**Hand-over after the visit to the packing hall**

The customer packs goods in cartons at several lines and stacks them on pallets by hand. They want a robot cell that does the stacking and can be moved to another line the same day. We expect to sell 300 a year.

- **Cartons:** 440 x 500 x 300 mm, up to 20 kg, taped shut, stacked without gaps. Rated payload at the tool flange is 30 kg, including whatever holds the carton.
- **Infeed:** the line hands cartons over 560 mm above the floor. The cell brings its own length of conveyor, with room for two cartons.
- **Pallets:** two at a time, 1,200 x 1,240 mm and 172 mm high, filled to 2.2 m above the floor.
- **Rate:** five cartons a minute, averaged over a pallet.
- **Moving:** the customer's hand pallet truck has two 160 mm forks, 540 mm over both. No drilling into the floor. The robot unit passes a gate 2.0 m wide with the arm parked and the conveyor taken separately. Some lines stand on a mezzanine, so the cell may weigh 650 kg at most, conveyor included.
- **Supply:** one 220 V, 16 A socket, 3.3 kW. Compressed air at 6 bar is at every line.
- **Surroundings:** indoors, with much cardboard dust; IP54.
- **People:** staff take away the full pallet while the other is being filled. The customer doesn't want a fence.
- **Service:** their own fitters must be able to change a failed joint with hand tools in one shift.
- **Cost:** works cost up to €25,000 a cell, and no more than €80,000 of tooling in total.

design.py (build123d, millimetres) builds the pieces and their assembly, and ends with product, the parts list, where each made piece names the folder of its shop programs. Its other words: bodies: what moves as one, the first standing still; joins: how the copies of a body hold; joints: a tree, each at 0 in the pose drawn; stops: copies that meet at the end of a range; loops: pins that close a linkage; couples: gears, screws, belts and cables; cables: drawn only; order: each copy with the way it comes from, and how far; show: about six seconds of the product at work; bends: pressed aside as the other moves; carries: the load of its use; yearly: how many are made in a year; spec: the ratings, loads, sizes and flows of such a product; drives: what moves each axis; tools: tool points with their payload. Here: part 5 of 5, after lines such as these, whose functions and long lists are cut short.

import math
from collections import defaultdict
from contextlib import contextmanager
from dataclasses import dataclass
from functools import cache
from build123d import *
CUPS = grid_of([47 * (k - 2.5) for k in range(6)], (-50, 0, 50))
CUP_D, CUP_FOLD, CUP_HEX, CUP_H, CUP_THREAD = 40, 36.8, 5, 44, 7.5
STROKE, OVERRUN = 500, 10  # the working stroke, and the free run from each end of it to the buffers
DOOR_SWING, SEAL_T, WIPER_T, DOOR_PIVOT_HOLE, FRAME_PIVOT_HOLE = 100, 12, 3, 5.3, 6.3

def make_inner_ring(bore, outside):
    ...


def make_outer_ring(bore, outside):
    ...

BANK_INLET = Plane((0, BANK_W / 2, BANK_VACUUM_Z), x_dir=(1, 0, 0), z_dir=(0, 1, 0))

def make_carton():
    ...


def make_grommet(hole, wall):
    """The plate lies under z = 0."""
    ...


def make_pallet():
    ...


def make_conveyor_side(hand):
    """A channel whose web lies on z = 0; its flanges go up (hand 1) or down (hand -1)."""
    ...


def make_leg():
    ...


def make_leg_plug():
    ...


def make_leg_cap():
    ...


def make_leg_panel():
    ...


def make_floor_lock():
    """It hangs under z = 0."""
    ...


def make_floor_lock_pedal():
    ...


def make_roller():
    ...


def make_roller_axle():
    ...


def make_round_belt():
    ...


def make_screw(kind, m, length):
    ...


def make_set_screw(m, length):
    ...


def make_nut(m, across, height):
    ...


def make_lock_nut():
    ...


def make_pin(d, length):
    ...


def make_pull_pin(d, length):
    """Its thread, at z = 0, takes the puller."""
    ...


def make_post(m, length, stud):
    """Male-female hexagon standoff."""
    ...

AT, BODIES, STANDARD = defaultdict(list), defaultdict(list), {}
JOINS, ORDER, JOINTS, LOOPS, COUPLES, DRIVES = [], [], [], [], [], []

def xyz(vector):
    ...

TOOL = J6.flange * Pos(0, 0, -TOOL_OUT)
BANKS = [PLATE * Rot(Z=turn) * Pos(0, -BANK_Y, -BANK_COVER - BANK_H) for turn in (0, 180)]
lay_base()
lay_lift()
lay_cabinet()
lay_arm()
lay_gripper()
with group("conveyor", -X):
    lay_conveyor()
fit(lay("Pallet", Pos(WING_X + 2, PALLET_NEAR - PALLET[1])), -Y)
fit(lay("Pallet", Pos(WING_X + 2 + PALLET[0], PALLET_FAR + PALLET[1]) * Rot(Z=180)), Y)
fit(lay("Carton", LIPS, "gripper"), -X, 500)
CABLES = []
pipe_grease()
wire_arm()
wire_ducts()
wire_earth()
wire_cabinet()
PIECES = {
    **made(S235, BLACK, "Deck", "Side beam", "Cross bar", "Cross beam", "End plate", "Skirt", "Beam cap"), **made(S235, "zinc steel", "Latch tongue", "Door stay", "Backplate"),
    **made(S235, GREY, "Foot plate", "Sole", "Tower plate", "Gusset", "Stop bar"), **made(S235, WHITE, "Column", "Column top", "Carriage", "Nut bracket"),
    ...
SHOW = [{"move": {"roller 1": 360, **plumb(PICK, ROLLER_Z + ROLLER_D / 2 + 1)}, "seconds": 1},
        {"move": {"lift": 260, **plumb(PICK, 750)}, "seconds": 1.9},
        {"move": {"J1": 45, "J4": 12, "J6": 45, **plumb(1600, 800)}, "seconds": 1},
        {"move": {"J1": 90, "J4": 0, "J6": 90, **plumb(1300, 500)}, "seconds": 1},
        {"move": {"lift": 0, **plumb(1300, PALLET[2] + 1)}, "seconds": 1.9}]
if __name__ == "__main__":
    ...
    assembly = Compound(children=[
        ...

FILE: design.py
        *[place * make_roller() for place in AT["Motor roller tube"]],  # Motor roller tube
        *[place * make_roller_axle() for place in AT["Roller axle"]],  # Roller axle
        *[place * make_roller() for place in AT["Roller tube"]],  # Roller tube
        *[place * make_round_belt() for place in AT["Round belt"]],  # Round belt
        *[place * make_conveyor_side(1) for place in AT["Far conveyor side"]],  # Far conveyor side
        *[place * make_leg_panel() for place in AT["Leg panel"]],  # Leg panel
        *[place * make_leg() for place in AT["Leg"]],  # Leg
        *[place * make_leg_cap() for place in AT["Leg cap"]],  # Leg cap
        *[place * make_leg_plug() for place in AT["Leg plug"]],  # Leg plug
        *[place * make_floor_lock() for place in AT["Floor lock"]],  # Floor lock
        *[place * make_floor_lock_pedal() for place in AT["Floor lock pedal"]],  # Floor lock pedal
        *[place * make_pallet() for place in AT["Pallet"]],  # Pallet
        *[place * make_carton() for place in AT["Carton"]],  # Carton
        *[place * make_nut(16, 24, 14.8) for place in AT["Nut M16"]],  # Nut M16
        *[place * make_grommet(50, 4) for place in AT["Grommet 50x4"]],  # Grommet 50x4
        *[place * make_grommet(50, 8) for place in AT["Grommet 50x8"]],  # Grommet 50x8
        *[place * make_screw("Button", 4, 6) for place in AT["Button screw M4x6"]],  # Button screw M4x6
        *[place * make_pin(10, 20) for place in AT["Dowel 10x20"]],  # Dowel 10x20
        *[place * make_screw("Cap", 6, 25) for place in AT["Cap screw M6x25"]],  # Cap screw M6x25
        *[place * make_screw("Cap", 8, 25) for place in AT["Cap screw M8x25"]],  # Cap screw M8x25
        *[place * make_screw("Cap", 6, 20) for place in AT["Cap screw M6x20"]],  # Cap screw M6x20
        *[place * make_screw("Cap", 8, 35) for place in AT["Cap screw M8x35"]],  # Cap screw M8x35
        *[place * make_screw("Cap", 5, 16) for place in AT["Cap screw M5x16"]],  # Cap screw M5x16
        *[place * make_screw("Cap", 4, 12) for place in AT["Cap screw M4x12"]],  # Cap screw M4x12
        *[place * make_grommet(50, 5) for place in AT["Grommet 50x5"]],  # Grommet 50x5
        *[place * make_screw("Cap", 12, 45) for place in AT["Cap screw M12x45"]],  # Cap screw M12x45
        *[place * make_screw("Cap", 5, 10) for place in AT["Cap screw M5x10"]],  # Cap screw M5x10
        *[place * make_nut(4, 7, 3.2) for place in AT["Nut M4"]],  # Nut M4
        *[place * make_screw("Button", 4, 12) for place in AT["Button screw M4x12"]],  # Button screw M4x12
        *[place * make_screw("Cap", 6, 12) for place in AT["Cap screw M6x12"]],  # Cap screw M6x12
        *[place * make_lock_nut() for place in AT["Lock nut M5"]],  # Lock nut M5
        *[place * make_screw("Button", 5, 10) for place in AT["Button screw M5x10"]],  # Button screw M5x10
        *[place * make_screw("Cap", 6, 10) for place in AT["Cap screw M6x10"]],  # Cap screw M6x10
        *[place * make_pin(8, 28) for place in AT["Dowel 8x28"]],  # Dowel 8x28
        *[place * make_screw("Cap", 12, 25) for place in AT["Black cap screw M12x25"]],  # Black cap screw M12x25
        *[place * make_screw("Cap", 12, 30) for place in AT["Cap screw M12x30"]],  # Cap screw M12x30
        *[place * make_screw("Cap", 4, 40) for place in AT["Cap screw M4x40"]],  # Cap screw M4x40
        *[place * make_inner_ring(50, 65) for place in AT["Bearing 50 inner ring"]],  # Bearing 50 inner ring
        *[place * make_outer_ring(50, 65) for place in AT["Bearing 50 outer ring"]],  # Bearing 50 outer ring
        *[place * make_inner_ring(35, 47) for place in AT["Bearing 35 inner ring"]],  # Bearing 35 inner ring
        *[place * make_outer_ring(35, 47) for place in AT["Bearing 35 outer ring"]],  # Bearing 35 outer ring
        *[place * make_screw("Cap", 3, 25) for place in AT["Cap screw M3x25"]],  # Cap screw M3x25
        *[place * make_post(3, 12, 8) for place in AT["Post M3x12+8"]],  # Post M3x12+8
        *[place * make_screw("Cap", 4, 16) for place in AT["Cap screw M4x16"]],  # Cap screw M4x16
        *[place * make_screw("Cap", 10, 30) for place in AT["Cap screw M10x30"]],  # Cap screw M10x30
        *[place * make_screw("Cap", 3, 6) for place in AT["Cap screw M3x6"]],  # Cap screw M3x6
        *[place * make_post(4, 120, 8) for place in AT["Post M4x120+8"]],  # Post M4x120+8
        *[place * make_post(4, 55, 8) for place in AT["Post M4x55+8"]],  # Post M4x55+8
        *[place * make_screw("Countersunk", 4, 12) for place in AT["Black countersunk screw M4x12"]],  # Black countersunk screw M4x12
        *[place * make_pull_pin(6, 20) for place in AT["Pull dowel 6x20"]],  # Pull dowel 6x20
        *[place * make_screw("Countersunk", 8, 25) for place in AT["Countersunk screw M8x25"]],  # Countersunk screw M8x25
        *[place * make_screw("Cap", 3, 35) for place in AT["Cap screw M3x35"]],  # Cap screw M3x35
        *[place * make_screw("Cap", 5, 60) for place in AT["Cap screw M5x60"]],  # Cap screw M5x60
        *[place * make_inner_ring(25, 37) for place in AT["Bearing 25 inner ring"]],  # Bearing 25 inner ring
        *[place * make_outer_ring(25, 37) for place in AT["Bearing 25 outer ring"]],  # Bearing 25 outer ring
        *[place * make_post(4, 90, 8) for place in AT["Post M4x90+8"]],  # Post M4x90+8
        *[place * make_post(4, 30, 8) for place in AT["Post M4x30+8"]],  # Post M4x30+8
        *[place * make_pull_pin(5, 16) for place in AT["Pull dowel 5x16"]],  # Pull dowel 5x16
        *[place * make_screw("Countersunk", 6, 20) for place in AT["Countersunk screw M6x20"]],  # Countersunk screw M6x20
        *[place * make_screw("Cap", 3, 30) for place in AT["Cap screw M3x30"]],  # Cap screw M3x30
        *[place * make_screw("Cap", 4, 55) for place in AT["Cap screw M4x55"]],  # Cap screw M4x55
        *[place * make_inner_ring(20, 32) for place in AT["Bearing 20 inner ring"]],  # Bearing 20 inner ring
        *[place * make_outer_ring(20, 32) for place in AT["Bearing 20 outer ring"]],  # Bearing 20 outer ring
        *[place * make_screw("Cap", 5, 20) for place in AT["Cap screw M5x20"]],  # Cap screw M5x20
        *[place * make_post(4, 75, 8) for place in AT["Post M4x75+8"]],  # Post M4x75+8
        *[place * make_pull_pin(4, 12) for place in AT["Pull dowel 4x12"]],  # Pull dowel 4x12
        *[place * make_screw("Countersunk", 5, 16) for place in AT["Countersunk screw M5x16"]],  # Countersunk screw M5x16
        *[place * make_pin(6, 16) for place in AT["Dowel 6x16"]],  # Dowel 6x16
        *[place * make_screw("Countersunk", 6, 25) for place in AT["Countersunk screw M6x25"]],  # Countersunk screw M6x25
        *[place * make_screw("Button", 5, 8) for place in AT["Button screw M5x8"]],  # Button screw M5x8
        *[place * make_screw("Button", 6, 12) for place in AT["Button screw M6x12"]],  # Button screw M6x12
        *[place * make_screw("Button", 8, 16) for place in AT["Button screw M8x16"]],  # Button screw M8x16
        *[place * make_screw("Cap", 3, 20) for place in AT["Cap screw M3x20"]],  # Cap screw M3x20
        *[place * make_screw("Cap", 4, 45) for place in AT["Cap screw M4x45"]],  # Cap screw M4x45
        *[place * make_screw("Cap", 3, 8) for place in AT["Cap screw M3x8"]],  # Cap screw M3x8
        *[place * make_set_screw(3, 6) for place in AT["Set screw M3x6"]],  # Set screw M3x6
        *[place * make_screw("Cap", 6, 90) for place in AT["Cap screw M6x90"]],  # Cap screw M6x90
        *[place * make_screw("Cap", 4, 50) for place in AT["Cap screw M4x50"]],  # Cap screw M4x50
        *[place * make_screw("Button", 5, 12) for place in AT["Button screw M5x12"]],  # Button screw M5x12
        *[place * make_screw("Cap", 10, 35) for place in AT["Cap screw M10x35"]],  # Cap screw M10x35
        *[place * make_screw("Button", 8, 20) for place in AT["Button screw M8x20"]],  # Button screw M8x20
    ])

product = {
    "name": "Collaborative carton palletizer",
    "yearly": 300,
    "pieces": PIECES,
    "bodies": BODIES,
    "joins": JOINS,
    "joints": JOINTS,
    "stops": [{"joint": "lift", "at": -OVERRUN, "between": ["Carriage-1", "Buffer-1"]}, {"joint": "lift", "at": STROKE + OVERRUN, "between": ["Carriage-1", "Buffer-3"]},
              {"joint": "door", "at": DOOR_SWING, "between": ["Door stay-1", "Pivot screw-4"]}],
    "loops": LOOPS,
    "couples": COUPLES,
    "bends": [["Door seal-1", "Door-1"]],
    # The controller holds the tool to 2 m/s, so J1 has its full speed only with the arm drawn in, and 60 degrees a second at full reach.
    "drives": DRIVES,
    "tools": [{"on": "Tool flange-1", "at": xyz(TOOL.position), "payload_kg": 30}],
    "carries": [{"on": ["Tool flange-1"], "newtons": 300}],
    # 220 V 16 A: plug, gland, isolator, breaker C16; feeds both supplies and the lift drive.
    # Earth: earth terminals, then a wire each to both supplies, the lift drive, and the tags on backplate, wall, door and deck.
    # 48 V for the bridges, about 15 A in work and 60 A peak: arm supply, breaker C32, the first poles of two contactors in series, energy chain,
    # then from power board to power board, J1 to J6 (XT60 plugs, 4 mm2 down to 2.5). The braking chopper hangs on the arm's side of the contactors.
    # 48 V 2 A for gates and brakes: arm supply, 3 A fuse in the arm terminals, the contactors' second poles, violet cable, 1 A fuse and damping capacitor on each control board.
    # 48 V 0.4 A for the logic, never switched: arm supply, 1 A fuse in the arm terminals, violet cable, 0.25 A fuse on each control board.
    # 24 V 10 A: control supply, fused terminals; feeds controller, safety relay, I/O module, gateway, touch panel, fan, lamps, sensors and valve.
    # 24 V 2 A for the motor roller: 4 A fuse in the arm terminals, the contactors' third poles; its cable also carries the start from the I/O module.
    # The cables of motor roller and carton sensors part at the three sockets in the cross beam.
    # 12 V for the gate drivers, from the gate rail, and 5 V 0.5 A, from the logic rail: each power board. The control board on its header makes 3.3 V.
    # Motors J1 to J6: the bridge on the joint's power board, by three orange cores. A rms at rated / peak torque: J1 33 / 92 and J2 63 / 92 on 10 mm2,
    # J3 31 / 49 and J4 18 / 47 on 6 mm2, all by a plug for 75 / 150 A and read to 165 A; J5 and J6 10 / 21 on 1.5 mm2, by a plug for 30 A and read to 82 A.
    # Brakes J1 to J6: the control board's brake switch, by the red lead. Both absolute encoders: its two sockets, by the grey leads.
    # CAN FD: motion controller, arm terminals, violet cable through the chain, from control board to control board. Vacuum switch and blow-off valve: tool socket of J6.
    # Each control board's lamp is for service, and is read with the cap off.
    # The bus ends in a 120 ohm plug in the free socket of J6, which isn't drawn
    # Lift motor with brake, and its encoder: lift drive, by two orange cables; the braking resistor hangs on the drive. A violet EtherCAT cable joins drive and controller.
    # Limit switches, pallet and carton sensors, pressure switch, start and pause buttons, lamps and valve: I/O module, by a grey cable each; 15 of its 16 points.
    # Stop button and guard socket (yellow cables, two channels each) and reset: safety relay. It tells the controller at once to ramp down, and after 0.5 s
    # drops both contactors and the lift drive's safe torque off: bridges, gates, brakes and motor roller lose their supplies, whatever the firmware does.
    # Brake release: while the first button is held it bridges the contactors' second poles, and the joint chosen on the screen can be moved without drive power.
    # Air, 6 bar: inlet, filter regulator, valve, blue tube through the chain and all six joints with a union in each, ejector, non-return valve, cup banks.
    # To let a carton go, the blow-off valve turns the air from the ejector's nozzle into the banks, and the cabinet's valve shuts after it. Without current it feeds the nozzle.
    # If the air fails the banks keep their vacuum, and the pressure switch has the carton set down. Grease: four white tubes from the manifold to the rail blocks.
    # Each cable but the earth wires and the joint motors' holds all the cores of its part, and ends where its plug sits; cores and plugs aren't drawn
    "cables": CABLES,
    "order": ORDER,
    "show": SHOW,
    "spec": {"grams": 603000, "volts": 220, "watts": 3300, "ip": 54,
             "mates": [["Tool flange-1", "PCD 63"]],
             "flows": [{"of": "air", "bar": 0.6, "in": xyz((BANKS[0] * Pos(*CUPS[0], -CUP_HEX)).position), "out": xyz((BANKS[0] * BANK_INLET.location).position), "bore": 3}]},  # 0.6 bar of vacuum
}
